Our table tennis clubs want to train players without a partner, and coaches ask for a launcher that they can carry in and plug in. We need a table tennis ball launcher that stores its balls and throws them one at a time.

1. Balls: standard 40 mm, 2.7 g, up to 40.6 mm across. It holds at least 60. Children fill it, so the rim is no higher than 400 mm above its feet.
2. Rate: adjustable from 40 to 110 balls a minute.
3. Throw: 3 to 13 m/s, with topspin, backspin, sidespin and mixtures of them.
4. Aim: 20° to each side, and from one side to the other between two balls at the top rate. Height adjusts from 15° down to 25° up. Height and spin may be changed between drills only.
5. It stands on our 300 mm benches behind the table. At every setting the ball leaves at least 150 mm above the 760 mm table top.
6. Its feet fit within 370 x 280 mm. One person carries it: 10 kg at most.
7. It also goes on our floor stand, a plain vertical post of 25 mm that enters from below, and must not swing round on it.
8. Supply: the 12 V, 2 A adapter that we stock, with a 5.5 x 2.1 mm plug.
9. Keys, a readout and a ball count on the machine, and a receiver for our radio handset.
10. A jam in the balls' way can be reached with hand tools, by taking out no more than six screws. It is used in dry halls.
11. 300 a year, at a works cost of about 300 euros each.
12. We are a sheet-plastics shop. Tooling money covers small moulds only, for parts no larger than a hand, and two people assemble at a bench.

## Design

**What the throw and the rate demand**

A wheel that rolls the ball along a fixed pad throws it at half its rim speed. For 13 m/s the rim must run at 26 m/s. At 110 balls a minute a ball leaves every 0.55 s, and the aim must cross the table in that time.

The muzzle must stay above 610 mm from the feet (760 + 150 − 300), yet the filling rim must stay below 400 mm. The balls therefore have to be lifted.

**Low bucket, high head**

| Choice | Taken | Alternative, and why it loses |
|---|---|---|
| Ball store | Bucket at the feet, balls pushed up a tube | Hopper above the head: its rim would lie over 700 mm |
| Throwing | One wheel and a pad | Two wheels: a second motor, hub, tyre and driver to pay for |
| Sideways aim | Only the head turns | Turning the whole machine: 8 kg at 0.13 m is 0.14 kg m², against 0.019 for the head |
| Height and spin | Set by hand | Two more servos: the supply has 0.05 A left |
| Body | Flat sheet, cemented and screwed | Moulded shell: larger than the permitted tools |

The bucket is 330 x 250 x 325 mm. A column of 84 x 96 mm at its rear wall carries the bore at 722 mm. The head reaches forward, but its centre of mass stays over the feet. A box on top holds keypad and readout.

**Getting single balls out of a heap**

Slopes lead into a round well of 88 mm radius. With a 12 mm centre post, 82 mm remains, so two 40.6 mm balls (81.2 mm) lie side by side instead of wedging. A six-pocket rotor turns below. A close-wound spring through the post stirs the heap and folds aside from a caught ball.

Two blades, below and above the rotor, peel each ball into a straight outlet on the tangent. A hood behind them keeps 35° of the rotor free, so that the controller can run it back by 20° to clear a jam.

The queue climbs through two bends of 60 mm radius and a 42.6 mm bore. Fourteen balls weigh 0.37 N and the spring fingers add 0.65 N. The two bends turn the queue by 180°, and full pan and tilt by up to 52° more. At a friction of 0.45 this multiplies the push by e^(0.45 x 4.05) = 6.2, giving about 6 N, or 0.39 N m at the 62 mm pocket radius.

**Five axes, need against supply**

| Axis | Needs | Has |
|---|---|---|
| Feed | 18.3 rpm, 0.39 N m | 35 rpm and 0.6 N m through 30:50 teeth: 21 rpm, 0.95 N m after losses |
| Pan | 0.84 N m to stop the head in 5° | 1 N m servo through a 12 mm crank and 25.3 mm arm: about 2 N m at the least |
| Wheel | 13,800 rpm for 13 m/s; 1.2 mN m at full speed | 16,000 rpm, 1.9 mN m |
| Tilt | 0.75 N m (0.9 kg at 85 mm) | 1.7 N m of spring drag, more with the knob tight |
| Roll | 0.16 N m of imbalance | 0.25 N m from the detent |

The wheel's torque comes from two balls a second. Each takes about 1 J including slip, and 2 W at 1,675 rad/s is 1.2 mN m.

The servo's crank swings 97° for the whole sweep, which takes 0.28 s at its rated speed.

**A ball's way that bends**

The pan yoke turns on two 625 bearings 70 mm apart. The head's overhang of 1.3 N m puts 18 N on each, and the link's push comes on top. The yoke's bore is 45 mm, so a large ball passes at both ends of pan and tilt. Two lips on the barrel carry the ball across the tilt joint, and stop the tilt against the yoke.

Spin is set by turning the head round the barrel. A sprung ball drops into eight dimples, 45° apart. A pin in a groove stops the head before its cable winds up.

The 36 mm tyre faces a rubber pad across 38 mm, which pinches a 40 mm ball by 2 mm. The hub sits on the motor's own shaft, as a light cup close to its bush.

**Pieces for 300 a year**

| Family | Material | Process, and what it asks |
|---|---|---|
| Walls, decks, column, housings, head, rotor | Acrylic 3 to 25 mm | Laser; flat outlines, tabs with room for thick sheet, edge holes drilled in jigs |
| Feed ring, head cover | Acrylic 3 mm | Laser, then hot bending; one curve each |
| Riser, cover, stub | PVC pipe 50 x 3.7 | Sawn; the stock bore is the ball's way |
| Bend halves | PVC | Injection moulded; symmetrical, so one small tool makes all four |
| Nozzle | PETG | Printed standing; its blades and hood would need a complex mould |
| Barrel, neck block | PVC | Turned from hollow bar |
| Yoke, motor mount | Acetal | Milled |
| Index and muzzle rings | Acetal | Turned, then milled or tapped |
| Pinion, rotor gear | Brass, acetal | Turned and hobbed |
| Rotor shaft, pivot and drive pins | Stainless 303 | Turned |
| Crank pin, tilt and drag bushes | Brass | Turned |
| Wheel | Aluminium hub, natural rubber tyre | Turned; vulcanised in a small mould |

Motors, servo, bearings, knobs, keypad, connectors and screws are bought.

**Two amperes for everything**

With all peaks of the hardest drill together the estimate is 1.07 A for the wheel, 0.30 A for the feed and 0.58 A for the 5 V side: 1.95 A. A jammed feed may draw 0.43 A, which makes 2.08 A, so the controller must then throttle the wheel. The controller runs the wheel up before the feed starts.

Leads climb behind the ball tube between the clamps' prongs. Two cables hang outside: one loops from the wheel motor to a round plug on the column, the other joins the top box to the rear housing. The control board's sockets all differ, so no lead can be swapped.

**Built upward, opened from the front**

The feeder is built on the deck, and the column with its tube is lowered in. Slopes and walls follow, then the rear housing. Leads are laid before the column's front closes. The head is built on its barrel and hung on the yoke, which drops into the nose under the red plate. The top box comes last.

Four screws free the column's front, which draws forward with the front half of the riser. A finger then reaches both bends.

**Check against the brief**

| Need | Verdict |
|---|---|
| 1. Store and rim | Met: about 4.8 L holds some 75 balls at 55% filling, for 60; filling rim at 325 mm, for 400 |
| 2. Rate | Top rate met by gearing, 126 a minute for 110; steady feeding, and 40 a minute with the motor at 11 rpm, to be tested |
| 3. Throw | 15 m/s by calculation, eight spin directions; grip and the slow end to be tested |
| 4. Aim | Angles met: ±22° for 20°, 20° down for 15°, 30° up for 25°; the sweep takes 0.28 s of 0.55 s, plus starting and stopping, to be timed |
| 5. Ball height | Met: 211 mm above the table, for 150, at full down tilt (722 − 150 sin 20° + 300 − 760) |
| 6. Feet, mass | Feet met, 330 x 250 mm within 370 x 280; mass estimated at 8 to 9 kg, to be weighed |
| 7. Stand | 25.4 mm guides and a knobbed collar fit the post; hold against turning to be tested |
| 8. Supply | Plug fits; current not shown: 1.95 A of 2 A by estimate, 2.08 A in a jam until the wheel is throttled; to be measured |
| 9. Controls | Keys and counter provided; readout and receiver still to be laid out on their boards, drawn bare; radio range to be tested |
| 10. Jam access | Met for the riser and both bends, with four screws; reach into the outlet and the head to be tested |
| 11. Cost | Not costed, parts and hours to be priced before release; flat sheet, stock pipe, one bend tool, one wheel and hand settings serve it |
| 12. Tooling | Met: the moulded bend half is 100 mm across and the tyre 36 mm, within a hand's size; bench assembly by two to be timed |

Of these weak spots I accept only the second, as the brief asks for no spinless ball. The others stay open, and the last must be cured:
- The supply has almost no reserve.
- One wheel cannot throw a ball without spin.
- Dirty, grippy balls may lock the queue, by estimate from a friction of about 0.7. Used balls must be measured; if they come near it, the bends need a slicker plastic.
- The wheel should whirl at about 21,000 rpm, which leaves a moderate margin above 16,000, to be proved on a running wheel.
- Only about 3 mm of acrylic lies between the front pan stop and the front edge of the red plate. The head's blow on it has to be worked out, or the edge moved forward.
- Children's fingers can reach the turning rotor and the nozzle's blades. The feed's current limit allows about 20 N; whether that hurts has to be worked out, or the feed stopped during filling.
- Fingers can reach the wheel through the 60 mm muzzle, and no interlock stops it. The coach must switch off first. As children fill the bucket, safety is missed, and no launcher goes to a club until a guard, which the model that follows still lacks, keeps their fingers off the running tyre. A narrower ring won't do: what lets a 40.6 mm ball out lets a child's fingers in, and the tyre begins 31 mm behind the muzzle's mouth (150 − 101 − 18). It has to be worked out how long a nose must be to keep them off, and whether a spinning ball clears it and the tilt still holds it, or else whether a light gate at the mouth can have the wheel braked before a finger arrives.

design.py (build123d, millimetres) builds the pieces and their assembly, and ends with product, the parts list, where each made piece names the folder of its shop programs. Its other words: bodies: what moves as one, the first standing still; joins: how the copies of a body hold; joints: a tree, each at 0 in the pose drawn; after: joints that move first; holds_by: the pair that keeps a setting, or hand, or load; loose: taken away before the rest moves; stops: copies that meet at the end of a range; loops: pins that close a linkage; couples: gears, screws, belts and cables; followers: pushed along until they touch; springs: their two ends; cables: drawn only; order: each copy with the way it comes from, and how far; show: about six seconds of the product at work; comes_out: pulls right out; bends: pressed aside as the other moves; yearly: how many are made in a year; spec: the ratings, loads, sizes and flows of such a product; drives: what moves each axis; tools: tool points with their payload. Part 1 of 3:

FILE: design.py
"""TT-Master table tennis robot: the launcher, standing on its bucket and throwing toward -x."""

import math

from build123d import *


BALL_D = 40  # ITTF ball
THIN, PANEL, PLATE, SLAB, BLOCK = 3, 5, 10, 12, 25  # acrylic sheet: extruded, within 5 %; the 25 is cast, within 2.9
MORTISE, TAB_L = {PANEL: 5.4, PLATE: 10.6, BLOCK: 28}, 16  # each takes the thickest sheet
PITCH = {3: 0.5, 4: 0.7, 5: 0.8, 6: 1.0, 8: 1.0}
CLEARANCE = {3: 3.4, 4: 4.5, 5: 5.5, 6: 6.6}
INSERT_D, INSERT_COLLAR_D, INSERT_COLLAR_T = 8, 11, 1  # M5 insert, screwed in on M8 x 1 and drawn tight on its collar with 2.5 N m
INSERT_SEAT_D = INSERT_COLLAR_D + 0.5
LEAD, GRIP, SEAT_PLAY = 0.5, 0.08, 0.05  # lead-in chamfers; interference of knurled pins; play of a bearing in acrylic
DOWEL_D, DOWEL_L, DOWEL_HOLE, DOWEL_DEPTH = 3, 8, 3.05, 4.5  # loose in blind holes, as a press would craze the acrylic
SCREW_POST_D = 9

# Bucket
BUCKET_L, BUCKET_W, BUCKET_H, RIM_SAG = 330, 250, 325, 15
HALF_IN, REAR_IN = BUCKET_W / 2 - PANEL, BUCKET_L - PANEL
END_FOOT = [(76, 0), (64, 16)]  # from the middle of the wall, and up
SIDE_FOOT = [(103, 0), (94, 10), (42, 10), (18, 30)]
HAUNCH_R = 24
BRACKET_LEG, BRACKET_T, BRACKET_L, BRACKET_HOLE, BRACKET_ZS = 25, 3, 20, 15, (26, 306)
DECK_Z = 115
DECK_TOP, DECK_MID = DECK_Z + PLATE, DECK_Z + PLATE / 2
DECK_FRONT_Y, DECK_REAR_Y, DECK_SIDE_XS = 70, 105, (68, 276)
DECK_WINDOWS = [(41, 0, 40, 104), (78, -78, 60, 32), (88, 88, 68, 24), (159, 0, 48, 104), (216, 0, 48, 200),  # x, y, length, width
                (284, -80, 56, 36), (284, -6, 56, 44), (284, 80, 56, 36)]
DECK_CABLE_HOLE = (282, 34)
INLET_Y, INLET_Z, INLET_W, INLET_H, INLET_SCREW, JACK_Y, SWITCH_Y = 78, 172, 60, 56, 22, -15, 14

# Hopper
WELL_TOP = 245
SLOPE_Y, SIDE_SLOPE, SLOPE_X, REAR_SLOPE = 78, 40, 190, 18
CLEAT_XS, CLEAT_FACE_HOLE, CLEAT_EDGE_Z = (PANEL, 266), (99, 255), 264
RIB_Y, CLEAT_TAB, RIB_TAB = 58, 24, 90  # the tabs lie so far from the toe of their slope

# Feeder
ROTOR_X, ROTOR_R, POCKETS, POCKET_R, PATH_R = 97, 82, 6, 21.5, 62
POCKET_FLARE, LOBE_RS = 12, (16, 6)  # the flank that drives falls away, and so pushes the ball along the outlet
WELL_R, RING_SEAM, RING_SKIRT = 88, 0.5, 8  # two balls of 40.6 lie side by side between post and wall
TRACK_TOP = 178
TRACK_Z, FEED_Z = TRACK_TOP - PLATE, TRACK_TOP + 21
ROTOR_Z = TRACK_TOP + 17  # the lobes push at the ball's middle
DUCT_W, DUCT_WALL, DUCT_TAPER, BEND_R = 43, 3, 12, 60
NOZZLE_H, NOZZLE_ARC, BLADE_END = FEED_Z - TRACK_TOP + DUCT_W / 2 + DUCT_WALL, (-82, 26), -9  # angles from the outlet's direction
BLADES, HOOD_R = [(36, 0, 15.5), (45, 28.5, 34)], 64  # inner radius, underside and top of the blades below and above the rotor
NOZZLE_SCREWS, NOZZLE_PILOT, NOZZLE_SCREW_HOLE = [(50, -39), (76, -19)], (2.7, 12), 3.7  # radius and angle
PILLAR_THREAD = 12
PILLAR_D, PILLAR_L, PILLAR_R, PILLAR_ANGLES = 12, TRACK_Z - DECK_TOP, 99, (-135, -75, 65, 135)
LUG_R = 8
ROTOR_BEARING = (8, 22, 7)  # 608
SHAFT_D, SHAFT_BAR_D, SHAFT_TOP_L, END_PLAY = 12, 13, 37, 0.3
HUB_D, HUB_Z, FLANGE_D, FLANGE_T, POST_D, POST_TOP, ROTOR_SCREW_R = 22, TRACK_TOP + 3, 60, 6, 12, 263, 24
HUB_PILOT_D, HUB_PILOT_L, HUB_BORE_L = 16, PLATE + 3, TRACK_Z + SHAFT_TOP_L - HUB_Z + 1.5
STIRRER_D, STIRRER_WIRE, STIRRER_HOLE, STIRRER_L, STIRRER_Z = 4, 0.8, 4.1, 88, 253
CROSS_PIN_D, CROSS_PIN_L, GEAR_PIN_Z = 3, 20, 141
HUB_SCREW_Z, HUB_SCREW_SEAT = ROTOR_Z + PLATE / 2, (4.1, 2)  # the rotor covers it
MODULE, PINION_TEETH, GEAR_TEETH, BACKLASH = 1, 30, 50, 0.1
GEAR_Z, GEAR_FACE, GEAR_HUB_L, PINION_TOP, PINION_FACE, PINION_HUB_D, PINION_HUB_L = 127, 8, 11, 135, 10, 16, 7
GEAR_SEAT_L = GEAR_Z + GEAR_FACE + GEAR_HUB_L - DECK_TOP
PINION_Y, PINION_SCREW_Z = MODULE * (PINION_TEETH + GEAR_TEETH) / 2, PINION_FACE + 3
GEARBOX_D, GEARBOX_OFFSET, GEARBOX_SHAFT, GEARBOX_BOSS = 37, 7, 6, 12  # 37 mm gearmotor
MOTOR_PLATE, MOTOR_PLATE_HOLES, MOTOR_PLATE_SHIFT, PINION_HATCH_D, PINION_HATCH_SHIFT = (68, 54), (52, 38), 3, 46, 5
GEARBOX_HOLES = [(15.5 * math.cos(math.radians(a)), GEARBOX_OFFSET + 15.5 * math.sin(math.radians(a))) for a in range(0, 360, 60)]

# Column and ball tube
COLUMN_X, COLUMN_W, BORE_Z = 246, 96, 722
COLUMN_IN = COLUMN_W / 2 - PANEL
TENON = (262, 302)
TUBE_D, TUBE_WALL, RISER_X, MOUTH_X, GLUE_GAP = 50, 3.7, 288, 214, 0.1  # 50 x 3.7 PVC pipe, PN 16
TUBE_BORE, SOCKET_D, SOCKET_L = TUBE_D - 2 * TUBE_WALL, TUBE_D + 0.4, 12
SOCKET_DRAFT, ELBOW_PIN_R, ELBOW_PIN_ANGLES, ELBOW_PIN, ELBOW_FLANGE_W = 5, BEND_R + 28, (30, 60), (3, 2.5), 10
ELBOW_ROOT_R, ELBOW_BLEND_R = DUCT_WALL / 2, 1.5 * DUCT_WALL  # in its corners, and over them
SOCKET_SINK = 0.65  # the shoulder lies so far past the pipe's end, whose edge seats in the rounded corner
RISER_Z, RISER_TOP = FEED_Z + BEND_R + 1, BORE_Z - BEND_R  # its foot floats in the lower bend's socket
HATCH_ZS, HATCH_PLAY, FRONT_Z, FINGER_NOTCH = (272, 649), 0.5, 270, (24, 16)  # the riser's front opens between these heights
CLAMP_ZS, CLAMP_SCREW_X, CLAMP_END = (369, 595), 315, 322
DIODE_HOLE, DIODE_Y, COUNTER_Z, COUNTER_EYE_D = 5.1, 3.75, 584, 13  # two 5 mm diodes side by side
FINGER_W, FINGER_ROOT, FINGER_ARM, FINGER_TIP, FINGER_DIP, FINGER_FLARE, FINGER_BEND_R = 6, 11, 36, 3, 13, 45, 2.5
BALL_FINGER_T, RISER_FINGER_T = 0.2, 0.3  # light, as the bends multiply their drag
FINGER_SLOT_W, FINGER_SLOT_L = 8, 42
RISER_FINGER = (23.5, CLAMP_ZS[0] - PLATE / 2 - RISER_Z)  # its seat from the tube's axis, and along it
NOSE_X, NOSE_CHIN, NOSE_THROAT, NOSE_FLOOR_Z, NOSE_TOP = 180, 681, 668, 681, 757
CAP_X, CAP_Z, TOP_DECK_Z, CAP_W = 284, 752, 740, 100
GLAND_HOLE = 12.2  # M12 cable gland
WHEEL_SOCKET, POWER_HOLE, POWER_HOLE_D, CABLE_NOTCH_Z, CABLE_NOTCH = (291, 540), (288, 200), 14, 702, (14, 32)
RED_X, RED_W, RED_SCREW_Y, NOSE_DOWEL_Y = 178, 104, 24, 36
RED_TOP = NOSE_TOP + SLAB

# Rear housing
HOUSING_X, HOUSING_Z = 380, 527
HOUSING_IN = HOUSING_X - PANEL
STAND_POST_D, POST_GUIDE_ZS, COVER_SCREW_Y = 25, (HOUSING_Z, 560), 32  # socket for the stand's 25 mm post
POST_X, POST_HOLE, POST_REST_Z, POST_REST_W = (BUCKET_L + HOUSING_IN) / 2, STAND_POST_D + 0.4, 130, 46
COLLAR_L, COLLAR_W, COLLAR_SCREW_Y, COLLAR_Z, STAND_STUD = 43, 54, 20, HOUSING_Z + PLATE, (6, 20)
STAND_KNOB_Z = COLLAR_Z + SLAB / 2
CONTROL_BOARD, CONTROL_HOLES, CONTROL_Z, BOARD_T, BOARD_HOLE = (80, 88), (70, 78), 636, 1.6, 3.2
CONTROL_PLUGS = {"supply": (33, 26), "wheel": (33, 13), "feed": (33, 1), "sensor": (33, -11), "servo": (19, 38), "box": (0, 38), "lamp": (-20, 38)}
HOUSING_GLAND = (358, 696)
GUARD_XS, GUARD_W, GUARD_RETURN = (290, 350), 6, 14

# Pan
PAN_X, TILT_X, PAN_RANGE = 202, 142, 22
PAN_BEARING = (5, 16, 5)  # 625
YOKE_HALF, YOKE_TOP, YOKE_BOTTOM, TILT_EAR_R, EAR_ROOT_R = 30, 33.5, -30, 12, 8.5  # the upper bearing floats 0.5 under its seat's shoulder
YOKE_BORE = 45  # a ball of 40.6 passes both kinks at the ends of pan and tilt
YOKE_BACK, YOKE_NOSE, YOKE_BEVEL = -10, 6, 30  # its back is bevelled to swing in front of the bulkhead
PIVOT_JOURNAL, PIVOT_COLLAR_D, PIVOT_COLLAR_T, PIVOT_SHANK_D, PIVOT_SHANK = 4.5, 8, 1, 7, 7
YOKE_SCREW, YOKE_SCREW_THREAD = (42, -21), 14.5
ARM, CRANK_R = (-8, -24), 12  # from the pan axis to its link pin; the servo's arm is half as long
SERVO_XY, SERVO_BODY, SERVO_SHIFT, SERVO_HOLES, HORN_TOP, HORN_T = (345, -14), (40, 20), 10, (48, 10), 15, 4
SPLINE_D, SPLINE_TOP = 5.9, 13.8
DRIVE_PIN_XY, CRANK_PIN_XY = (PAN_X + ARM[0], ARM[1]), (SERVO_XY[0], SERVO_XY[1] - CRANK_R)
ARM_L, LINK_L = math.hypot(*ARM), math.dist(DRIVE_PIN_XY, CRANK_PIN_XY)
CRANK_Z, LINK_Z, LINK_W, LINK_T, JOURNAL_D, JOURNAL_L, LINK_PIN_D, LINK_PIN_BORE = CAP_Z + HORN_TOP, 773, 10, 6, 5, 6.4, 7.5, 3.1
DRIVE_SHANK_D, DRIVE_SHANK, DRIVE_THREAD, LEAD_NOTCH_D = 6, 20, 9, 6

# Tilt and roll; lengths run forward from the tilt axis
TILT, TILT_DOWN, TILT_UP, ROLL_RANGE = 7, -20, 30, (-190, 145)
FRICTION_T, TILT_WASHER, DISC_STACK = 1.5, (24, 8.4, 2), (16, 8.2, 3.2)  # four disc springs in series, 4.2 free: 320 N
BUSH_D, BUSH_BORE, BUSH_FLANGE = 8, 5.1, (14, 1.5)
TILT_STACK = FRICTION_T + PANEL + TILT_WASHER[2]
TILT_BUSH_L, DRAG_BUSH_L = TILT_STACK - 1, TILT_STACK + DISC_STACK[2]
CHEEK_IN = YOKE_HALF + FRICTION_T
CHEEK_OUTLINE = [(-16, -9), (-3, -34), (10, -34), (24, -25), (43, -25), (43, 25), (24, 25), (14, 34), (2, 34), (-16, 9)]
CHEEK_SCREWS, CHEEK_THREAD = [(35, -19), (35, 19)], 10.2
BARREL_END, BARREL_BORE, BARREL_D, BARREL_COLLAR_D, BARREL_FINGER = 77, 42, 49.8, 52, (24.3, 20)
EAR_NOTCH_W, EAR_NOTCH_L, FUNNEL_D, FUNNEL_L = 32, 13, 45, 18
NECK_START, NECK_FLANGE, NECK_END, RING_D = 28, 43, 48, 88
NECK_DOWEL_AT, NECK_DOWEL_R = 35, 23  # a dowel under one cheek clocks the barrel's lips
THRUST_T, THRUST_D, SHIM = 0.5, 58, (62, 50, 0.5)  # the shim is picked for 0.1 of end play
INDEX_START, SPIGOT_D, SPIGOT_END = NECK_END + THRUST_T, 58, 71
CIRCLIP_AT, CIRCLIP_T, GROOVE_D, GROOVE_W = SPIGOT_END + THRUST_T + SHIM[2], 2, 47, 2.15  # DIN 471 50 x 2
DETENT_R, DETENTS, DIMPLE_D, DETENT_BALL, DETENT_HOLE_D, DETENT_DEPTH = 33, 8, 5, 6, 6.2, 17
DIMPLE_ANGLE = 120
DIMPLE_DEPTH = DIMPLE_D / 2 / math.tan(math.radians(DIMPLE_ANGLE / 2))
SPRING_WIRE, SPRING_D, SPRING_COILS, SPRING_FREE = 0.7, 5.8, 8, 19  # 13 N; the detent holds 0.25 N m without friction, against the head's 0.16
DETENT_AT = INDEX_START + DIMPLE_DEPTH - DETENT_BALL / 2 / math.sin(math.radians(DIMPLE_ANGLE / 2))
SPRING_SEAT = DETENT_AT - math.sqrt((DETENT_BALL / 2) ** 2 - (SPRING_D / 2 - SPRING_WIRE) ** 2)
SPRING_L = SPRING_SEAT - (NECK_END - DETENT_DEPTH)
STOP_R, STOP_PIN_D, STOP_PIN_L, STOP_PIN_DEPTH, STOP_GROOVE_W, STOP_GROOVE_DEPTH = 39, 3, 10, 7, 3.4, 3
INDEX_SCREW_R, INDEX_SCREW_ANGLE, MUZZLE_SCREW_R, RING_THREAD = 35, 67.5, 38, 7.3

# Head
HEAD_BACK, HEAD_FRONT, HEAD_W, HEAD_BOTTOM, HEAD_EAVES, HEAD_TOP = 61, 139, 96, -52, 60, 74
HEAD_IN, HEAD_IN_L = HEAD_W / 2 - PANEL, HEAD_FRONT - HEAD_BACK - 2 * PANEL
ARCH_R = ((HEAD_W / 2) ** 2 + (HEAD_TOP - HEAD_EAVES) ** 2) / (2 * (HEAD_TOP - HEAD_EAVES))
ARCH_Z, ARCH_ANGLE = HEAD_TOP - ARCH_R, math.degrees(math.asin(HEAD_W / 2 / ARCH_R))
SIDE_TOP = ARCH_Z + (ARCH_R - THIN) * math.cos(math.radians(ARCH_ANGLE))
TIE_D, TIE_THREAD, TIE_SPOTS = 8, 8, [(-18, 63), (18, 63), (-38, -42), (38, -42)]
HEAD_SIDE_SCREW, HEAD_CLEAT_L = (HEAD_FRONT - PANEL - PLATE / 2, -2), 16
MUZZLE_D, MUZZLE_BORE, MUZZLE_T, MUZZLE_PILOT_D, MUZZLE_PILOT_L = 90, 60, 11, 64, 3
WHEEL_AT, WHEEL_D, WHEEL_W, NIP = 101, 36, 14, 38  # the nip pinches the ball by 2
WHEEL_Z = NIP - BARREL_BORE / 2 + WHEEL_D / 2
DRUM_D, WHEEL_NECK_D, WHEEL_NECK_L, WHEEL_BORE, DRUM_HOLLOW = 27, 11, 13.5, 3.2, (24, 12)
MOTOR_D, MOTOR_SLEEVE_D, MOTOR_L, MOTOR_BOSS_D, MOTOR_SHAFT_D, MOTOR_HOLES = 36, 38, 57, 13, 3.175, 25  # 555 can motor
VENT_D, VENT_ANGLES = 7, (-115, -65, 65, 115)  # its fan draws air in at the front face
MOUNT_R, MOUNT_T, MOUNT_FLOOR, MOUNT_EAR, MOUNT_EAR_R = 22, 22, 5, 26, 6
MOUNT_BORE, MOUNT_PILOT, MOUNT_THREAD = MOTOR_SLEEVE_D + 0.4, MOTOR_BOSS_D + 0.1, 9
MOTOR_TAB_X, BOOT = 13, (7, 14, 8)
MOTOR_Y = HEAD_IN - MOUNT_T + MOUNT_FLOOR
BALL_AT, BALL_SAG = 40, (BARREL_BORE - BALL_D) / 2  # the next ball waits behind the finger
PAD_L, PAD_T, PAD_SCREWS, PAD_RAMP = 28, 4, 18, 8

# Top box
BOX_X, BOX_L, BOX_W, BOX_SKIRT, BOX_FLOOR_Z, BOX_TOP = 170, 80, 76, 781, 789, 910
BOX_IN = BOX_W / 2 - PANEL
FOOT_XS, TONGUE_X, FOOT_SCREW_XS, SHIELD_SCREW_Z = (175, 244), 179, (218, 236), 779  # the tongue's notch is shallow, as a pan stop lies behind it
WINDOW_W, WINDOW_TOP, WINDOW_TOP_Y, WINDOW_BOTTOM_Y = 68, 909, 18, 28
DISPLAY_BOARD, DISPLAY_HOLES, RAIL_X = (64, 99), (54, 91), 183
DISPLAY_Z, DISPLAY_ROWS = (BOX_FLOOR_Z + BOX_TOP) / 2, (25, 1)
DISPLAY_PLUGS = {"box": (0, -34), "keypad": (0, 37.5)}  # on its back
BOX_PLUG, PLUG_THREAD = (208, 812), 16
KEYPAD, KEYS, KEYPAD_TAIL_X = (76, 74), (3, 4), 225

UP = (Align.CENTER, Align.CENTER, Align.MIN)
DOWN = (Align.CENTER, Align.CENTER, Align.MAX)
X, Y, Z = Vector(1, 0, 0), Vector(0, 1, 0), Vector(0, 0, 1)
SIDES = (-1, 1)


def sin(a):
    return math.sin(math.radians(a))


def cos(a):
    return math.cos(math.radians(a))


def tan(a):
    return math.tan(math.radians(a))


def polar(r, a):
    return r * cos(a), r * sin(a)


def bolt_circle(r, first=90):
    return [polar(r, first + 120 * k) for k in range(3)]


def grid(w, h):
    return [(i * w / 2, j * h / 2) for i in SIDES for j in SIDES]


def facing(point, way):
    """A place on a face whose outward normal is way."""
    return Plane(origin=point, z_dir=way).location


def on_face(spots, z, up=True):
    return Locations(*[facing((x, y, z), Z if up else -Z) for x, y in spots])


def span(x0, x1, y0, y1, radius=0, mode=Mode.ADD):
    with Locations(((x0 + x1) / 2, (y0 + y1) / 2)):
        RectangleRounded(x1 - x0, y1 - y0, radius, mode=mode) if radius else Rectangle(x1 - x0, y1 - y0, mode=mode)


def opening(d, *spots):
    with Locations(*spots or [(0, 0)]):
        Circle(d / 2, mode=Mode.SUBTRACT)


def boss(d, z0, z1, mode=Mode.ADD):
    with Locations((0, 0, z0)):
        Cylinder(d / 2, z1 - z0, align=UP, mode=mode)


def drilled(d, depth):
    Cylinder(d / 2, depth, align=DOWN, mode=Mode.SUBTRACT)


def tapped(m, depth):
    drilled(m, depth)
    drilled(m - PITCH[m], depth + 2 * PITCH[m])


def countersunk(m, depth=PANEL):
    """Seat for an ISO 10642 head; in acrylic the screw is only nipped up, to 4 MPa under its head."""
    drilled(CLEARANCE[m], depth)
    Cone(m / 2, 1.12 * m, 0.62 * m, align=DOWN, mode=Mode.SUBTRACT)


def seat(d, depth, through):
    """Bearing seat with a lead-in, and a shoulder for the outer ring."""
    drilled(d + SEAT_PLAY, depth)
    drilled(through, SLAB)
    Cone(d / 2 - LEAD, d / 2 + LEAD, 2 * LEAD, align=DOWN, mode=Mode.SUBTRACT)


def rims(part, *places):
    """The round edges of a turned part at these (diameter, z)."""
    return [e for e in part.edges().filter_by(GeomType.CIRCLE) if any(abs(2 * e.radius - d) < 1e-3 and abs(e.arc_center.Z - z) < 1e-3 for d, z in places)]


def corners(sketch, points):
    return [v for v in sketch.vertices() if any(math.hypot(v.X - x, v.Y - y) < 1e-3 for x, y in points)]


def cut_out(half, middle=0):
    return [(middle - x, z) for x, z in half] + [(middle + x, z) for x, z in reversed(half)]


def plain_plate(x0, x1, y0, y1, t, radius=0):
    with BuildPart() as plate:
        with BuildSketch():
            span(x0, x1, y0, y1, radius)
        extrude(amount=t)
    return plate.part


def plain_ring(outside, bore, length):
    with BuildPart() as ring:
        with BuildSketch():
            Circle(outside / 2)
            opening(bore)
        extrude(amount=length)
    return ring.part


# ---------------------------------------------------------------- bucket

FRONT_SCREWS = [(s * y, z) for y, z in ((DECK_FRONT_Y, DECK_MID), CLEAT_FACE_HOLE) for s in SIDES]
SIDE_SCREWS = [(x, DECK_MID) for x in DECK_SIDE_XS] + [(CLEAT_XS[1] + PLATE / 2, CLEAT_EDGE_Z)] + [(REAR_IN - BRACKET_HOLE, z) for z in BRACKET_ZS]
REAR_SCREWS = [(s * DECK_REAR_Y, DECK_MID) for s in SIDES] + [(s * (HALF_IN - BRACKET_HOLE), z) for s in SIDES for z in BRACKET_ZS]
INLET_SCREWS = [(INLET_Y, INLET_Z + s * INLET_SCREW) for s in SIDES]
HAUNCH_TOP = BUCKET_H + HAUNCH_R


def make_front_wall():
    foot = cut_out(END_FOOT)
    with BuildPart() as wall:
        with BuildSketch() as outline:
            with BuildLine():
                Polyline((-HALF_IN, BUCKET_H), (-HALF_IN, 0), *foot, (HALF_IN, 0), (HALF_IN, BUCKET_H))
                ThreePointArc((HALF_IN, BUCKET_H), (0, BUCKET_H - RIM_SAG), (-HALF_IN, BUCKET_H))
            make_face()
            fillet(corners(outline, foot), 8)
        extrude(amount=PANEL)
        with on_face(FRONT_SCREWS, 0, up=False):
            countersunk(4)
    return wall.part


def make_side_wall():
    foot = cut_out(SIDE_FOOT, BUCKET_L / 2)
    with BuildPart() as wall:
        with BuildSketch() as outline:
            with BuildLine():
                Polyline((0, BUCKET_H), (0, 0), *foot, (BUCKET_L, 0), (BUCKET_L, BUCKET_H))
                ThreePointArc((BUCKET_L, BUCKET_H), (BUCKET_L / 2, BUCKET_H - RIM_SAG), (0, BUCKET_H))
            make_face()
            fillet(corners(outline, foot[3:5]), 30)
            fillet(corners(outline, foot[:3] + foot[5:]), 8)
            fillet(corners(outline, [(0, BUCKET_H), (BUCKET_L, BUCKET_H)]), 2)
        extrude(amount=PANEL)
        with on_face(SIDE_SCREWS, PANEL):
            drilled(CLEARANCE[4], PANEL)
    return wall.part


def make_rear_wall():
    foot, neck = cut_out(END_FOOT), CAP_W / 2
    with BuildPart() as wall:
        with BuildSketch() as outline:
            Polygon((-HALF_IN, BUCKET_H), (-HALF_IN, 0), *foot, (HALF_IN, 0), (HALF_IN, BUCKET_H), align=None)
            fillet(corners(outline, foot), 8)
            span(-neck - HAUNCH_R, neck + HAUNCH_R, BUCKET_H, HAUNCH_TOP)
            opening(2 * HAUNCH_R, *[(s * (neck + HAUNCH_R), HAUNCH_TOP) for s in SIDES])
            with Locations((INLET_Y, INLET_Z)):
                RectangleRounded(INLET_W - 8, 28, 3, mode=Mode.SUBTRACT)
            with Locations((0, POST_REST_Z + PLATE / 2)):
                Rectangle(TAB_L + 2 * GLUE_GAP, MORTISE[PLATE], mode=Mode.SUBTRACT)
        extrude(amount=PANEL)
        with on_face(REAR_SCREWS, PANEL):
            drilled(CLEARANCE[4], PANEL)
        with on_face(INLET_SCREWS, PANEL):
            drilled(CLEARANCE[3], PANEL)
    return wall.part


def make_post_rest():
    """A fork round the stand's post, tenoned into the rear wall."""
    with BuildPart() as rest:
        with BuildSketch() as outline:
            span(BUCKET_L, POST_X, -POST_REST_W / 2, POST_REST_W / 2)
            opening(POST_HOLE, (POST_X, 0))
            fillet(outline.vertices().group_by(Axis.X)[-1], 2)
            span(REAR_IN, BUCKET_L, -TAB_L / 2, TAB_L / 2)
        extrude(amount=PLATE)
    return rest.part


def make_screw_post():
    return plain_ring(SCREW_POST_D, 3, PLATE)


def make_corner_bracket():
    with BuildPart() as bracket:
        with BuildSketch():
            span(0, BRACKET_LEG, 0, BRACKET_T)
            span(0, BRACKET_T, 0, BRACKET_LEG)
        extrude(amount=BRACKET_L / 2, both=True)
        with Locations(facing((BRACKET_HOLE, 0, 0), -Y), facing((0, BRACKET_HOLE, 0), -X)):
            drilled(CLEARANCE[4], BRACKET_T)
    return bracket.part


def make_inlet_plate():
    with BuildPart() as plate:
        with BuildSketch():
            RectangleRounded(INLET_W, INLET_H, 4)
            opening(8.2, (JACK_Y, 0))  # 5.5 x 2.1 panel jack, M8
            opening(CLEARANCE[3], *[(0, s * INLET_SCREW) for s in SIDES])
            with Locations((SWITCH_Y, 0)):
                Rectangle(13, 19.2, mode=Mode.SUBTRACT)  # 21 x 15 rocker switch
        extrude(amount=THIN)
    return plate.part


# ---------------------------------------------------------------- hopper

SIDE_RUN, REAR_RUN = HALF_IN - SLOPE_Y, REAR_IN - SLOPE_X


def make_well_plate():
    with BuildPart() as plate:
        with BuildSketch():
            span(PANEL, REAR_IN, -HALF_IN, HALF_IN)
            opening(2 * WELL_R, (ROTOR_X, 0))
            span(COLUMN_X - GLUE_GAP, REAR_IN, -COLUMN_W / 2 - GLUE_GAP, COLUMN_W / 2 + GLUE_GAP, mode=Mode.SUBTRACT)
            with Locations(*[(x + PLATE / 2, s * (SLOPE_Y + CLEAT_TAB)) for x in CLEAT_XS for s in SIDES]):
                Rectangle(MORTISE[PLATE], TAB_L + 2 * GLUE_GAP, mode=Mode.SUBTRACT)
            with Locations(*[(SLOPE_X + RIB_TAB, s * RIB_Y) for s in SIDES]):
                Rectangle(TAB_L + 2 * GLUE_GAP, MORTISE[PANEL], mode=Mode.SUBTRACT)
        extrude(amount=PANEL)
    return plate.part


def wedge(run, slope, toe, tab):
    """With a tab for the well plate."""
    Polygon((toe, 0), (run, 0), (run, run * tan(slope)), (toe, toe * tan(slope)), align=None)
    span(tab - TAB_L / 2, tab + TAB_L / 2, -PANEL, 0)


def make_slope_cleat():
    """Carries a side slope, and takes a screw from the front wall or a side wall"""
    with BuildPart() as cleat:
        with BuildSketch():
            wedge(SIDE_RUN, SIDE_SLOPE, 3, CLEAT_TAB)
        extrude(amount=PLATE)
        with on_face([(CLEAT_FACE_HOLE[0] - SLOPE_Y, CLEAT_FACE_HOLE[1] - WELL_TOP)], PLATE):
            drilled(4, PLATE)
        with Locations(facing((SIDE_RUN, CLEAT_EDGE_Z - WELL_TOP, PLATE / 2), X)):
            tapped(4, 12)
    return cleat.part


def make_slope_rib():
    with BuildPart() as rib:
        with BuildSketch():
            wedge(REAR_RUN, REAR_SLOPE, 12, RIB_TAB)
        extrude(amount=PANEL)
    return rib.part


def make_side_slope():
    """Its lip is scalloped, so that it nowhere overhangs the well."""
    lip = SLOPE_Y - PANEL * sin(SIDE_SLOPE)
    half, deep = math.sqrt(WELL_R ** 2 - lip ** 2), (WELL_R - lip) / cos(SIDE_SLOPE)
    width = SIDE_RUN / cos(SIDE_SLOPE)
    with BuildPart() as slope:
        with BuildSketch():
            with BuildLine():
                Polyline((ROTOR_X + half, 0), (REAR_IN, 0), (REAR_IN, width), (PANEL, width), (PANEL, 0), (ROTOR_X - half, 0))
                ThreePointArc((ROTOR_X - half, 0), (ROTOR_X, deep), (ROTOR_X + half, 0))
            make_face()
        extrude(amount=PANEL)
    return slope.part


def make_rear_slope():
    """Its flanks follow the valleys against the side slopes."""
    lip, setback = PANEL * cos(SIDE_SLOPE), PANEL * sin(SIDE_SLOPE) + 0.3
    flank = [(0, SLOPE_Y - setback), (lip / sin(REAR_SLOPE), SLOPE_Y - setback),
             ((lip + SIDE_RUN * tan(SIDE_SLOPE)) / sin(REAR_SLOPE), HALF_IN - setback), (REAR_RUN / cos(REAR_SLOPE), HALF_IN - setback)]
    with BuildPart() as slope:
        with BuildSketch():
            Polygon(*[(x, -y) for x, y in flank], *reversed(flank), align=None)
            span((COLUMN_X - SLOPE_X - 0.3) / cos(REAR_SLOPE), flank[-1][0], -COLUMN_W / 2 - 0.3, COLUMN_W / 2 + 0.3, mode=Mode.SUBTRACT)
        extrude(amount=PANEL)
    return slope.part


# ---------------------------------------------------------------- feeder

# The whole feeder drops out of the bucket on its deck, once the deck's wall screws and the two lower brackets are out.
PILLAR_SPOTS = [polar(PILLAR_R, a) for a in PILLAR_ANGLES]
PILLARS = [(ROTOR_X + x, y) for x, y in PILLAR_SPOTS]
MOTOR_PLATE_SPOTS = [(x, MOTOR_PLATE_SHIFT + y) for x, y in grid(*MOTOR_PLATE_HOLES)]
OUTLET_ANGLE = math.degrees(math.asin(PATH_R / (RISER_X - ROTOR_X)))  # the ball leaves on the tangent that points at the riser
OUTLET_L = (RISER_X - ROTOR_X) * cos(OUTLET_ANGLE)
NOZZLE_SCREW_SPOTS = [polar(r, OUTLET_ANGLE + a) for r, a in NOZZLE_SCREWS]
ROTOR_SHOULDER, PAN_SHOULDER = 18, 12


def make_deck():
    with BuildPart() as deck:
        with BuildSketch():
            span(PANEL, REAR_IN, -HALF_IN, HALF_IN)
            for x, y, length, width in DECK_WINDOWS:
                span(x - length / 2, x + length / 2, y - width / 2, y + width / 2, 10, Mode.SUBTRACT)
            with Locations(*[(sum(TENON) / 2, s * (COLUMN_IN + PANEL / 2)) for s in SIDES]):
                SlotCenterToCenter(TENON[1] - TENON[0], MORTISE[PANEL], mode=Mode.SUBTRACT)
            opening(10, DECK_CABLE_HOLE)
            opening(PINION_HATCH_D, (ROTOR_X, PINION_Y + PINION_HATCH_SHIFT))
        extrude(amount=PLATE)
        with on_face([(ROTOR_X, 0)], PLATE):
            seat(*ROTOR_BEARING[1:], ROTOR_SHOULDER)
        with on_face([(ROTOR_X + x, PINION_Y + y) for x, y in MOTOR_PLATE_SPOTS], 0, up=False):
            drilled(4, PLATE)
        with on_face(PILLARS, 0, up=False):
            drilled(CLEARANCE[4], PLATE)
        for s in SIDES:
            with Locations(facing((PANEL, s * DECK_FRONT_Y, PLATE / 2), -X), facing((REAR_IN, s * DECK_REAR_Y, PLATE / 2), X),
                           *[facing((x, s * HALF_IN, PLATE / 2), s * Y) for x in DECK_SIDE_XS]):
                tapped(4, 12)
    return deck.part


def make_motor_plate():
    """Comes off from below with gearmotor and pinion; the play in its holes sets the mesh."""
    with BuildPart() as plate:
        with BuildSketch():
            with Locations((0, MOTOR_PLATE_SHIFT)):
                RectangleRounded(*MOTOR_PLATE, 4)
            opening(GEARBOX_BOSS + 0.3)
        extrude(amount=PANEL)
        with on_face(GEARBOX_HOLES, PANEL):
            drilled(CLEARANCE[3], PANEL)
        with on_face(MOTOR_PLATE_SPOTS, PANEL):
            drilled(CLEARANCE[4], PANEL)
    return plate.part


def make_pillar():
    with BuildPart() as pillar:
        boss(PILLAR_D, 0, PILLAR_L)
        chamfer(pillar.edges().filter_by(GeomType.CIRCLE), LEAD)
        with Locations(facing((0, 0, 0), -Z), Pos(0, 0, PILLAR_L)):
            tapped(4, PILLAR_THREAD)
    return pillar.part


def make_track_plate():
    with BuildPart() as plate:
        with BuildSketch():
            Circle(WELL_R - GLUE_GAP)
            with Locations(*[Rot(0, 0, a) * Pos(PILLAR_R - LUG_R, 0) for a in PILLAR_ANGLES]):
                SlotCenterToCenter(2 * LUG_R, 2 * LUG_R)
        extrude(amount=PLATE)
        with on_face([(0, 0)], 0, up=False):
            seat(*ROTOR_BEARING[1:], ROTOR_SHOULDER)
        with on_face(PILLAR_SPOTS, PLATE):
            drilled(CLEARANCE[4], PLATE)
        with on_face(NOZZLE_SCREW_SPOTS, PLATE):
            drilled(NOZZLE_SCREW_HOLE, PLATE)
    return plate.part


def sector(first, last, mode=Mode.ADD):
    Polygon((0, 0), polar(2 * WELL_R, first), polar(2 * WELL_R, last), align=None, mode=mode)


RING_H, LUG_ANGLE = WELL_TOP - PANEL - TRACK_TOP - 1, math.degrees(math.asin((LUG_R + 0.3) / WELL_R))
RING_NOTCHES = [(OUTLET_ANGLE + NOZZLE_ARC[0] - 0.2, OUTLET_ANGLE + NOZZLE_ARC[1] + 0.2, NOZZLE_H + 0.4),  # from, to, and height above the track
                *[(a - LUG_ANGLE, a + LUG_ANGLE, 0) for a in PILLAR_ANGLES]]


def make_feed_ring():
    """Wall of the well: a strip bent round the track plate's rim. It stands on the lugs, and is notched for the nozzle."""
    with BuildPart() as ring:
        with BuildSketch(Plane.XY.offset(-RING_SKIRT)):
            Circle(WELL_R + THIN)
            opening(2 * WELL_R)
            sector(180 - RING_SEAM / 2, 180 + RING_SEAM / 2, Mode.SUBTRACT)
        extrude(amount=RING_SKIRT + RING_H)
        for first, last, top in RING_NOTCHES:
            with BuildSketch(Plane.XY.offset(-RING_SKIRT)):
                sector(first, last)
            extrude(amount=RING_SKIRT + top, mode=Mode.SUBTRACT)
    return ring.part


def duct(wall, length):
    """The ball's way out of the well, grown by a wall: square, and then round."""
    start, r = Plane(origin=(0, -PATH_R, FEED_Z - TRACK_TOP), x_dir=Y, z_dir=X), TUBE_BORE / 2 + wall
    with BuildPart(mode=Mode.PRIVATE) as way:
        with BuildSketch(start):
            Rectangle(DUCT_W + 2 * wall, DUCT_W + 2 * wall)
        extrude(amount=length)
        with Locations(start):
            Cone(r + length * tan(DUCT_TAPER), r, length, align=UP, mode=Mode.INTERSECT)
    return way.part


def make_nozzle():
    """The well's outlet. Two blades, below and above the rotor, peel each ball out of its pocket. The hood
    behind them keeps the pockets empty for 35 degrees, so that the rotor can be run back that far."""
    inner_wall, floor = DUCT_W / 2 - PATH_R, NOZZLE_H - DUCT_W - 2 * DUCT_WALL
    length = OUTLET_L - BEND_R - SOCKET_L
    with BuildPart() as nozzle:
        add(duct(DUCT_WALL, length))
        with Locations(facing((length, -PATH_R, FEED_Z - TRACK_TOP), X)):
            boss(TUBE_D, 0, SOCKET_L + LEAD)
            boss(TUBE_BORE, 0, SOCKET_L + LEAD, Mode.SUBTRACT)
        chamfer(nozzle.faces().sort_by(Axis.X)[-1].edges(), LEAD)
        boss(2 * WELL_R, floor, NOZZLE_H, Mode.SUBTRACT)
        with BuildSketch(Plane.XY.offset(floor)):
            Circle(WELL_R + THIN)
            opening(2 * WELL_R)
            sector(*NOZZLE_ARC, Mode.INTERSECT)
        extrude(amount=NOZZLE_H - floor)
        for inner, underside, top in BLADES:
            with BuildSketch(Plane.XY.offset(underside)) as blade:
                Circle(WELL_R)
                opening(2 * inner)
                sector(-90, BLADE_END, Mode.INTERSECT)
                span(-WELL_R, WELL_R, -WELL_R, inner_wall, mode=Mode.SUBTRACT)
                fillet(blade.vertices().group_by(Axis.X)[0], 0.8)
            extrude(amount=top - underside)
        with BuildSketch(Plane.XY.offset(NOZZLE_H)):
            Circle(WELL_R)
            opening(2 * HOOD_R)
            sector(BLADE_END, NOZZLE_ARC[1], Mode.INTERSECT)
        extrude(amount=-DUCT_WALL)
        add(duct(0, length), mode=Mode.SUBTRACT)
        with on_face([polar(*spot) for spot in NOZZLE_SCREWS], 0, up=False):
            drilled(*NOZZLE_PILOT)
    return nozzle.part


def make_rotor():
    driving = Vector(PATH_R, 0) + polar(POCKET_R, -90 - POCKET_FLARE)
    with BuildPart() as rotor:
        with BuildSketch(mode=Mode.PRIVATE) as pocket:
            with BuildLine():
                Polyline(driving, driving + polar(2 * POCKET_R, -POCKET_FLARE), (PATH_R + 2 * POCKET_R, POCKET_R), (PATH_R, POCKET_R))
                ThreePointArc((PATH_R, POCKET_R), (PATH_R - POCKET_R, 0), driving)
            make_face()
        with BuildSketch() as star:
            Circle(ROTOR_R)
            with PolarLocations(0, POCKETS):
                add(pocket.sketch, mode=Mode.SUBTRACT)
            tips = [(v.X, v.Y) for v in star.vertices() if math.hypot(v.X, v.Y) > ROTOR_R - 1]
            for flank, radius in zip(SIDES, LOBE_RS):
                fillet(corners(star, [(x, y) for x, y in tips if flank * math.sin(POCKETS * math.atan2(y, x)) > 0]), radius)
            opening(HUB_PILOT_D + 0.2)
        extrude(amount=PLATE)
        with on_face([(s * ROTOR_SCREW_R, 0) for s in SIDES], PLATE):
            drilled(CLEARANCE[4], PLATE)
    return rotor.part


def make_rotor_shaft():
    journal, _, width = ROTOR_BEARING
    top, shoulder, (seat_d, seat_depth) = PILLAR_L + SHAFT_TOP_L, PILLAR_L - END_PLAY, HUB_SCREW_SEAT
    with BuildPart() as shaft:
        boss(journal, -width, PILLAR_L + width + 1)
        with Locations((0, 0, PILLAR_L + width + 1)):
            Cone(journal / 2, (journal - 0.04) / 2, 1, align=UP)
        boss(journal - 0.04, PILLAR_L + width + 2, top)
        boss(SHAFT_D - 0.04, 0, GEAR_SEAT_L)
        boss(SHAFT_BAR_D, GEAR_SEAT_L, shoulder)
        chamfer(rims(shaft, (journal, -width), (journal - 0.04, top), (SHAFT_D - 0.04, 0), (SHAFT_BAR_D, shoulder)), LEAD)
        with Locations(facing((0, -SHAFT_D / 2, GEAR_PIN_Z - DECK_TOP), -Y)):
            drilled(CROSS_PIN_D, SHAFT_D)
        with Locations(facing((0, -journal / 2, HUB_SCREW_Z - DECK_TOP), -Y)):
            drilled(seat_d, seat_depth)
            with Locations((0, 0, -seat_depth)):
                Cone(0, seat_d / 2, 0.3 * seat_d, align=DOWN, mode=Mode.SUBTRACT)
    return shaft.part


def make_rotor_hub():
    flange, top = ROTOR_Z - HUB_Z, POST_TOP - HUB_Z
    with BuildPart() as hub:
        boss(HUB_D, 0, flange)
        boss(FLANGE_D, flange - FLANGE_T, flange)
        boss(HUB_PILOT_D, flange, flange + HUB_PILOT_L)
        boss(POST_D, flange, top)
        boss(ROTOR_BEARING[0], 0, HUB_BORE_L, Mode.SUBTRACT)
        chamfer(rims(hub, (HUB_D, 0), (ROTOR_BEARING[0], 0), (HUB_PILOT_D, flange + HUB_PILOT_L), (POST_D, top)), LEAD)
        with Locations(facing((0, -HUB_PILOT_D / 2, HUB_SCREW_Z - HUB_Z), -Y)):
            drilled(4, HUB_PILOT_D / 2)
        with Locations(facing((POST_D / 2, 0, STIRRER_Z - HUB_Z), X)):
            drilled(STIRRER_HOLE, POST_D)
        with Locations((0, 0, top)):
            tapped(6, POST_TOP - STIRRER_Z)
        with on_face([(s * ROTOR_SCREW_R, 0) for s in SIDES], flange):
            drilled(4, FLANGE_T)
    return hub.part


def make_stirrer():
    """A close-wound spring: it stirs loose balls, and folds aside under 1 N from one that is caught."""
    return plain_ring(STIRRER_D, STIRRER_D - 2 * STIRRER_WIRE, STIRRER_L)


def involute(teeth):
    """Outline of a 20 degree spur gear with a tooth on +x."""
    pitch = MODULE * teeth / 2
    base, root, tip = pitch * cos(20), pitch - 1.25 * MODULE, pitch + MODULE
    roll = lambda r: math.degrees(math.tan(math.acos(min(base / r, 1))) - math.acos(min(base / r, 1)))
    half = lambda r: 90 / teeth - math.degrees(BACKLASH / 2 / pitch) + roll(pitch) - roll(r)
    with BuildSketch(mode=Mode.PRIVATE) as gear:
        with BuildLine():
            for k in range(teeth):
                a = 360 * k / teeth
                for s in SIDES:
                    ThreePointArc(*[polar(r, a + s * half(r)) for r in (root, pitch, tip)])
                ThreePointArc(polar(tip, a - half(tip)), polar(tip, a), polar(tip, a + half(tip)))
                ThreePointArc(polar(root, a + half(root)), polar(root, a + 180 / teeth), polar(root, a + 360 / teeth - half(root)))
        make_face()
    return gear.sketch


def make_rotor_gear():
    teeth, top = involute(GEAR_TEETH), GEAR_FACE + GEAR_HUB_L
    with BuildPart() as gear:
        extrude(teeth, GEAR_FACE, dir=Z)
        boss(HUB_D, GEAR_FACE, top)
        boss(SHAFT_D, 0, top, Mode.SUBTRACT)
        chamfer(rims(gear, (HUB_D, top), (SHAFT_D, top)), LEAD)
        with Locations(facing((0, -HUB_D / 2, GEAR_PIN_Z - GEAR_Z), -Y)):
            drilled(CROSS_PIN_D, HUB_D)
    return gear.part


def make_pinion():
    teeth, top = involute(PINION_TEETH), PINION_FACE + PINION_HUB_L
    with BuildPart() as pinion:
        extrude(teeth, PINION_FACE, dir=Z)
        boss(PINION_HUB_D, PINION_FACE, top)
        boss(GEARBOX_SHAFT, 0, top, Mode.SUBTRACT)
        chamfer(rims(pinion, (PINION_HUB_D, top), (GEARBOX_SHAFT, 0)), LEAD)
        with Locations(facing((PINION_HUB_D / 2, 0, PINION_SCREW_Z), X)):
            drilled(3, PINION_HUB_D / 2)
    return pinion.part


# ---------------------------------------------------------------- ball tube

# With the four column screws out, column front, clamps, riser cover and finger draw forward as one. The riser then lies open,
# and a finger reaches both bends.


def finger_sketches(height, start):
    with BuildSketch(Plane.YZ.offset(height), mode=Mode.PRIVATE) as flat:
        span(-TUBE_D / 2, TUBE_D / 2, start - 2, start + FINGER_ROOT + 4)
    with BuildSketch(Plane.YZ, mode=Mode.PRIVATE) as slot:
        span(-FINGER_SLOT_W / 2, FINGER_SLOT_W / 2, start + FINGER_ROOT, start + FINGER_ROOT + FINGER_SLOT_L, 2.5)
    return flat.sketch, slot.sketch


def finger_seat(height, start):
    """Flat and slot for a ball finger, on the +x side of a tube."""
    for sketch in finger_sketches(height, start):
        extrude(sketch, TUBE_D, mode=Mode.SUBTRACT)


def make_riser():
    low, high = (z - RISER_Z for z in HATCH_ZS)
    with BuildPart() as riser:
        boss(TUBE_D, 0, RISER_TOP - RISER_Z)
        boss(TUBE_BORE, 0, RISER_TOP - RISER_Z, Mode.SUBTRACT)
        with BuildSketch(Plane.YZ):
            span(-TUBE_D, TUBE_D, low, high)
        extrude(amount=TUBE_D, mode=Mode.SUBTRACT)
        with Locations(facing((-TUBE_D / 2, 0, COUNTER_Z - RISER_Z), -X)):
            drilled(COUNTER_EYE_D, TUBE_D / 2)  # each ball throws the counter's light back through it
    return riser.part


def make_riser_cover():
    low, high = (z - RISER_Z - s * HATCH_PLAY for s, z in zip(SIDES, HATCH_ZS))
    with BuildPart() as cover:
        with BuildSketch(Plane.XY.offset(low)):
            Circle(TUBE_D / 2)
            opening(TUBE_BORE)
            span(0, TUBE_D, -TUBE_D, TUBE_D, mode=Mode.INTERSECT)
        extrude(amount=high - low)
        finger_seat(*RISER_FINGER)
    return cover.part


ELBOW_ENDS = [facing((BEND_R, 0, 0), -Y), facing((0, BEND_R, 0), -X)]
SOCKET_OUT = SOCKET_D + 2 * DUCT_WALL


def bend_with_ends(d, radius, *end):
    """A quarter bend with a turned shape, given as (radius, distance outward), at each end; its second corner is rounded."""
    with BuildPart(mode=Mode.PRIVATE) as cap:
        with BuildSketch(Plane.XZ) as section:
            Polygon(*end, (0, end[-1][1]), (0, end[0][1]), align=None)
            fillet(corners(section, [end[1]]), radius)
        revolve(axis=Axis.Z)
    with BuildPart(mode=Mode.PRIVATE) as bend:
        with BuildSketch(Plane.XZ):
            with Locations((BEND_R, 0)):
                Circle(d / 2)
        revolve(axis=Axis.Z, revolution_arc=90)
        with Locations(*ELBOW_ENDS):
            add(cap.part)
    return bend.part


def elbow_room():
    """The ball's way, and a socket with a lead-in at each end."""
    r = SOCKET_D / 2
    return bend_with_ends(TUBE_BORE, ELBOW_ROOT_R, (r - 5, -SOCKET_SINK - 5 * tan(SOCKET_DRAFT)), (r, -SOCKET_SINK),
                          (r, SOCKET_L - 1), (r + 2, SOCKET_L + 1), (r + 2, 3 * SOCKET_L))

def make_elbow_half():
    """Symmetric about its diagonal, so four alike make both bends; each one's pin enters the other's hole. The split face is z = 0."""
    r, (pin, hole) = SOCKET_OUT / 2, [polar(ELBOW_PIN_R, a) for a in ELBOW_PIN_ANGLES]
    with BuildPart() as half:
        add(bend_with_ends(TUBE_BORE + 2 * DUCT_WALL, ELBOW_BLEND_R, (r - 6, -7), (r, -1),
                           (r, SOCKET_L - DUCT_WALL * tan(SOCKET_DRAFT)), (r - DUCT_WALL, SOCKET_L)))
        split(bisect_by=Plane.XY, keep=Keep.BOTTOM)
        fillet(half.edges().filter_by(lambda edge: edge.is_interior), ELBOW_BLEND_R)
        with BuildSketch():
            with BuildLine(mode=Mode.PRIVATE):
                flange = RadiusArc(pin, hole, -ELBOW_PIN_R)
            SlotArc(flange, ELBOW_FLANGE_W)
        extrude(amount=DUCT_WALL, dir=-Z)
        fillet(half.edges().filter_by(lambda edge: edge.is_interior), ELBOW_ROOT_R)
        add(elbow_room(), mode=Mode.SUBTRACT)
        with Locations(pin):
            Cone(ELBOW_PIN[0] / 2, ELBOW_PIN[0] / 2 - 0.2, ELBOW_PIN[1], align=UP)
        with Locations(hole):
            drilled(ELBOW_PIN[0] + 0.2, DUCT_WALL)
    return half.part


def make_stub_tube():
    return plain_ring(TUBE_D, TUBE_BORE, RISER_X - BEND_R - MOUTH_X)


def finger(thick):
    """Its root is bedded in epoxy under a ring; the arm dips into the tube, and each ball presses it 3 aside."""
    with BuildPart() as leaf:
        with BuildSketch(Plane.XZ):
            with BuildLine():
                root = Line((0, thick / 2), (FINGER_ROOT, thick / 2))
                dip = JernArc(root @ 1, root % 1, FINGER_BEND_R + thick / 2, -FINGER_DIP)
                arm = Line(dip @ 1, dip @ 1 + dip % 1 * FINGER_ARM)
                flare = JernArc(arm @ 1, arm % 1, FINGER_BEND_R + thick / 2, FINGER_FLARE)
                Line(flare @ 1, flare @ 1 + flare % 1 * FINGER_TIP)
            trace(line_width=thick)
        extrude(amount=FINGER_W / 2, both=True)
    return leaf.part


def make_ball_finger():
    """Lets one ball at a time to the wheel, with 0.15 N."""
    return finger(BALL_FINGER_T)


def make_riser_finger():
    """Keeps the queue from running back, with 0.5 N."""
    return finger(RISER_FINGER_T)


def make_tube_clamp():
    """A fork that slides over the riser and so lines its cover up; the leads run between its prongs."""
    with BuildPart() as clamp:
        with BuildSketch() as outline:
            span(COLUMN_X + PANEL, CLAMP_END, -COLUMN_IN, COLUMN_IN)
            with Locations((RISER_X + TUBE_D / 2, 0)):
                SlotCenterToCenter(TUBE_D, TUBE_D + 2 * GLUE_GAP, mode=Mode.SUBTRACT)
            fillet(outline.vertices().group_by(Axis.X)[-1], 2)
        extrude(amount=PLATE)
        with Locations(*[facing((CLAMP_SCREW_X, s * COLUMN_IN, PLATE / 2), s * Y) for s in SIDES]):
            tapped(4, 12)
    return clamp.part


# ---------------------------------------------------------------- column

CLAMP_SCREWS = [(CLAMP_SCREW_X, z) for z in CLAMP_ZS]
RED_SCREWS = [(MOUTH_X + PLATE / 2, s * RED_SCREW_Y) for s in SIDES]
NOSE_DOWELS = [(MOUTH_X + PLATE / 2, s * NOSE_DOWEL_Y) for s in SIDES]  # through the bulkhead they line the two pan bearings up
COLLAR_SCREWS = [(POST_X, s * COLLAR_SCREW_Y) for s in SIDES]
FOOT_SCREWS = [(x, 0) for x in FOOT_SCREW_XS]
CONTROL_SCREWS = [(y, CONTROL_Z + z) for y, z in grid(*CONTROL_HOLES)]
SERVO_SCREWS = [(SERVO_XY[0] + x, SERVO_XY[1] + SERVO_SHIFT + y) for y, x in grid(*SERVO_HOLES)]
COVER_SCREWS = [(s * COVER_SCREW_Y, z) for s in SIDES for z in (HOUSING_Z + PLATE / 2, TOP_DECK_Z + SLAB / 2)]


def column_side(near):
    with BuildPart() as side:
        with BuildSketch() as outline:
            Polygon((COLUMN_X, DECK_TOP), (REAR_IN, DECK_TOP), (REAR_IN, HAUNCH_TOP), (BUCKET_L, HAUNCH_TOP), (BUCKET_L, TOP_DECK_Z),
                    (CAP_X, TOP_DECK_Z), (CAP_X, CAP_Z), (COLUMN_X, CAP_Z), (COLUMN_X, NOSE_TOP), (NOSE_X, NOSE_TOP),
                    (NOSE_X, NOSE_CHIN), (COLUMN_X, NOSE_THROAT), align=None)
            fillet(corners(outline, [(NOSE_X, NOSE_CHIN), (COLUMN_X, NOSE_THROAT)]), 3)
            span(*TENON, DECK_Z, DECK_TOP)
            if not near:
                opening(POWER_HOLE_D, POWER_HOLE)
                opening(PLUG_THREAD + 0.2, WHEEL_SOCKET)
        extrude(amount=PANEL)
        with on_face(CLAMP_SCREWS, PANEL):
            drilled(CLEARANCE[4], PANEL)
    return side.part


def make_near_column_side():
    return column_side(near=True)


def make_far_column_side():
    return column_side(near=False)


def make_column_front():
    top, half = NOSE_FLOOR_Z - HATCH_PLAY, COLUMN_IN - HATCH_PLAY / 2
    with BuildPart() as front:
        with BuildSketch():
            span(-half, half, FRONT_Z, top)
            with Locations((0, top)):
                RectangleRounded(FINGER_NOTCH[0], 2 * FINGER_NOTCH[1], 8, mode=Mode.SUBTRACT)  # to pull it by, under the nose
        extrude(amount=PANEL)
    return front.part


def make_column_back():
    with BuildPart() as back:
        with BuildSketch():
            span(-COLUMN_IN, COLUMN_IN, HAUNCH_TOP, TOP_DECK_Z)
            with Locations((COLUMN_IN, CABLE_NOTCH_Z)):
                RectangleRounded(2 * CABLE_NOTCH[0], CABLE_NOTCH[1], 3, mode=Mode.SUBTRACT)
        extrude(amount=PANEL)
        with on_face([(s * DIODE_Y, COUNTER_Z) for s in SIDES], PANEL):
            drilled(DIODE_HOLE, PANEL)
    return back.part


def make_nose_floor():
    with BuildPart() as floor:
        with BuildSketch():
            span(NOSE_X + 2, COLUMN_X, -COLUMN_IN, COLUMN_IN)
        extrude(amount=PLATE)
        with on_face([(PAN_X, 0)], PLATE):
            seat(*PAN_BEARING[1:], PAN_SHOULDER)
        with on_face(NOSE_DOWELS, PLATE):
            drilled(DOWEL_HOLE, DOWEL_DEPTH)
    return floor.part


def make_bulkhead():
    with BuildPart() as plate:
        with BuildSketch():
            span(-COLUMN_IN, COLUMN_IN, NOSE_FLOOR_Z + PLATE, NOSE_TOP)
            opening(SOCKET_OUT + 4 * GLUE_GAP, (0, BORE_Z))
        extrude(amount=PLATE)
        with Locations(*[facing((y, NOSE_TOP, PLATE / 2), Y) for _, y in RED_SCREWS]):
            tapped(4, 10)
        with Locations(*[facing((y, z, PLATE / 2), way) for _, y in NOSE_DOWELS for z, way in ((NOSE_FLOOR_Z + PLATE, -Y), (NOSE_TOP, Y))]):
            drilled(DOWEL_HOLE, DOWEL_DEPTH)
    return plate.part


def make_red_plate():
    """Carries the upper pan bearing; the ends of its slot are the pan's hard stops."""
    middle = math.degrees(math.atan2(ARM[1], ARM[0]))
    with BuildPart() as plate:
        with BuildSketch():
            span(RED_X, COLUMN_X, -RED_W / 2, RED_W / 2, 2)
            span(RED_X, TONGUE_X, -MORTISE[BLOCK] / 2, MORTISE[BLOCK] / 2, mode=Mode.SUBTRACT)
            with BuildLine(mode=Mode.PRIVATE):
                sweep_of_pin = CenterArc((PAN_X, 0), ARM_L, middle - PAN_RANGE - 0.5, 2 * PAN_RANGE + 1)
            SlotArc(sweep_of_pin, LINK_PIN_D + 1, mode=Mode.SUBTRACT)
        extrude(amount=SLAB)
        with on_face([(PAN_X, 0)], 0, up=False):
            seat(*PAN_BEARING[1:], PAN_SHOULDER)
        with on_face(NOSE_DOWELS, 0, up=False):
            drilled(DOWEL_HOLE, DOWEL_DEPTH)
        with on_face(RED_SCREWS, SLAB):
            drilled(CLEARANCE[4], SLAB)
        with on_face(FOOT_SCREWS, SLAB):
            drilled(4, SLAB)
    return plate.part


def make_neck_cap():
    return plain_plate(COLUMN_X, CAP_X, -CAP_W / 2, CAP_W / 2, PLATE, 2)


def make_top_deck():
    with BuildPart() as deck:
        with BuildSketch():
            span(CAP_X, HOUSING_IN, -CAP_W / 2, CAP_W / 2, 2)
            with Locations((SERVO_XY[0], SERVO_XY[1] + SERVO_SHIFT)):
                Rectangle(SERVO_BODY[1] + 1, SERVO_BODY[0] + 1, mode=Mode.SUBTRACT)  # standard servo, 41 x 21
            opening(LEAD_NOTCH_D, (SERVO_XY[0], SERVO_XY[1] + SERVO_SHIFT + SERVO_BODY[0] / 2))  # its lead and grommet pass here
        extrude(amount=SLAB)
        with on_face(SERVO_SCREWS, SLAB):
            drilled(3, SLAB)
        with Locations(*[facing((HOUSING_IN, s * COVER_SCREW_Y, SLAB / 2), X) for s in SIDES]):
            tapped(3, 8)
    return deck.part


def make_link_guard():
    """A kerb that keeps the top box's cable from lying on the deck, under the link."""
    with BuildPart() as guard:
        with BuildSketch() as outline:
            span(*GUARD_XS, -RED_W / 2, GUARD_W - RED_W / 2)
            span(GUARD_XS[0], GUARD_XS[0] + PLATE, -RED_W / 2, GUARD_RETURN - RED_W / 2)
            fillet(outline.vertices(), 2)
        extrude(amount=SLAB)
    return guard.part


def housing_side(near):
    with BuildPart() as side:
        with BuildSketch():
            span(BUCKET_L, HOUSING_IN, HOUSING_Z, TOP_DECK_Z)
            if near:
                opening(GLAND_HOLE, HOUSING_GLAND)
        extrude(amount=PANEL)
    return side.part


def make_near_housing_side():
    return housing_side(near=True)


def make_far_housing_side():
    return housing_side(near=False)


def make_housing_cover():
    with BuildPart() as cover:
        with BuildSketch():
            span(-COLUMN_W / 2, COLUMN_W / 2, HOUSING_Z, CAP_Z, 1)
        extrude(amount=PANEL)
        with on_face(COVER_SCREWS, PANEL):
            drilled(CLEARANCE[3], PANEL)
        with on_face([(0, STAND_KNOB_Z)], PANEL):
            drilled(CLEARANCE[STAND_STUD[0]], PANEL)
    return cover.part


def make_post_guide():
    with BuildPart() as guide:
        with BuildSketch():
            span(BUCKET_L, HOUSING_IN, -COLUMN_IN, COLUMN_IN)
            opening(POST_HOLE, (POST_X, 0))
        extrude(amount=PLATE)
        with on_face(COLLAR_SCREWS, PLATE):
            drilled(CLEARANCE[4], PLATE)
        with Locations(*[facing((HOUSING_IN, s * COVER_SCREW_Y, PLATE / 2), X) for s in SIDES]):
            tapped(3, 8)
    return guide.part


def make_post_collar():
    """Its knob clamps the stand's post, with 6 N m against turning; the acrylic takes none of the squeeze."""
    with BuildPart() as collar:
        with BuildSketch():
            with Locations((POST_X, 0)):
                RectangleRounded(COLLAR_L, COLLAR_W, 12)
            opening(POST_HOLE, (POST_X, 0))
        extrude(amount=SLAB)
        with on_face(COLLAR_SCREWS, SLAB):
            drilled(4, SLAB)
        with Locations(facing((POST_X + COLLAR_L / 2, 0, SLAB / 2), X)):
            drilled(STAND_STUD[0], COLLAR_L / 2)
    return collar.part


def make_post_cap():
    return plain_plate(BUCKET_L, HOUSING_IN, -COLUMN_IN, COLUMN_IN, PANEL)


def bare_board(size, holes):
    with BuildPart() as board:
        with BuildSketch():
            Rectangle(*size)
            opening(BOARD_HOLE, *grid(*holes))
        extrude(amount=BOARD_T)
    return board.part
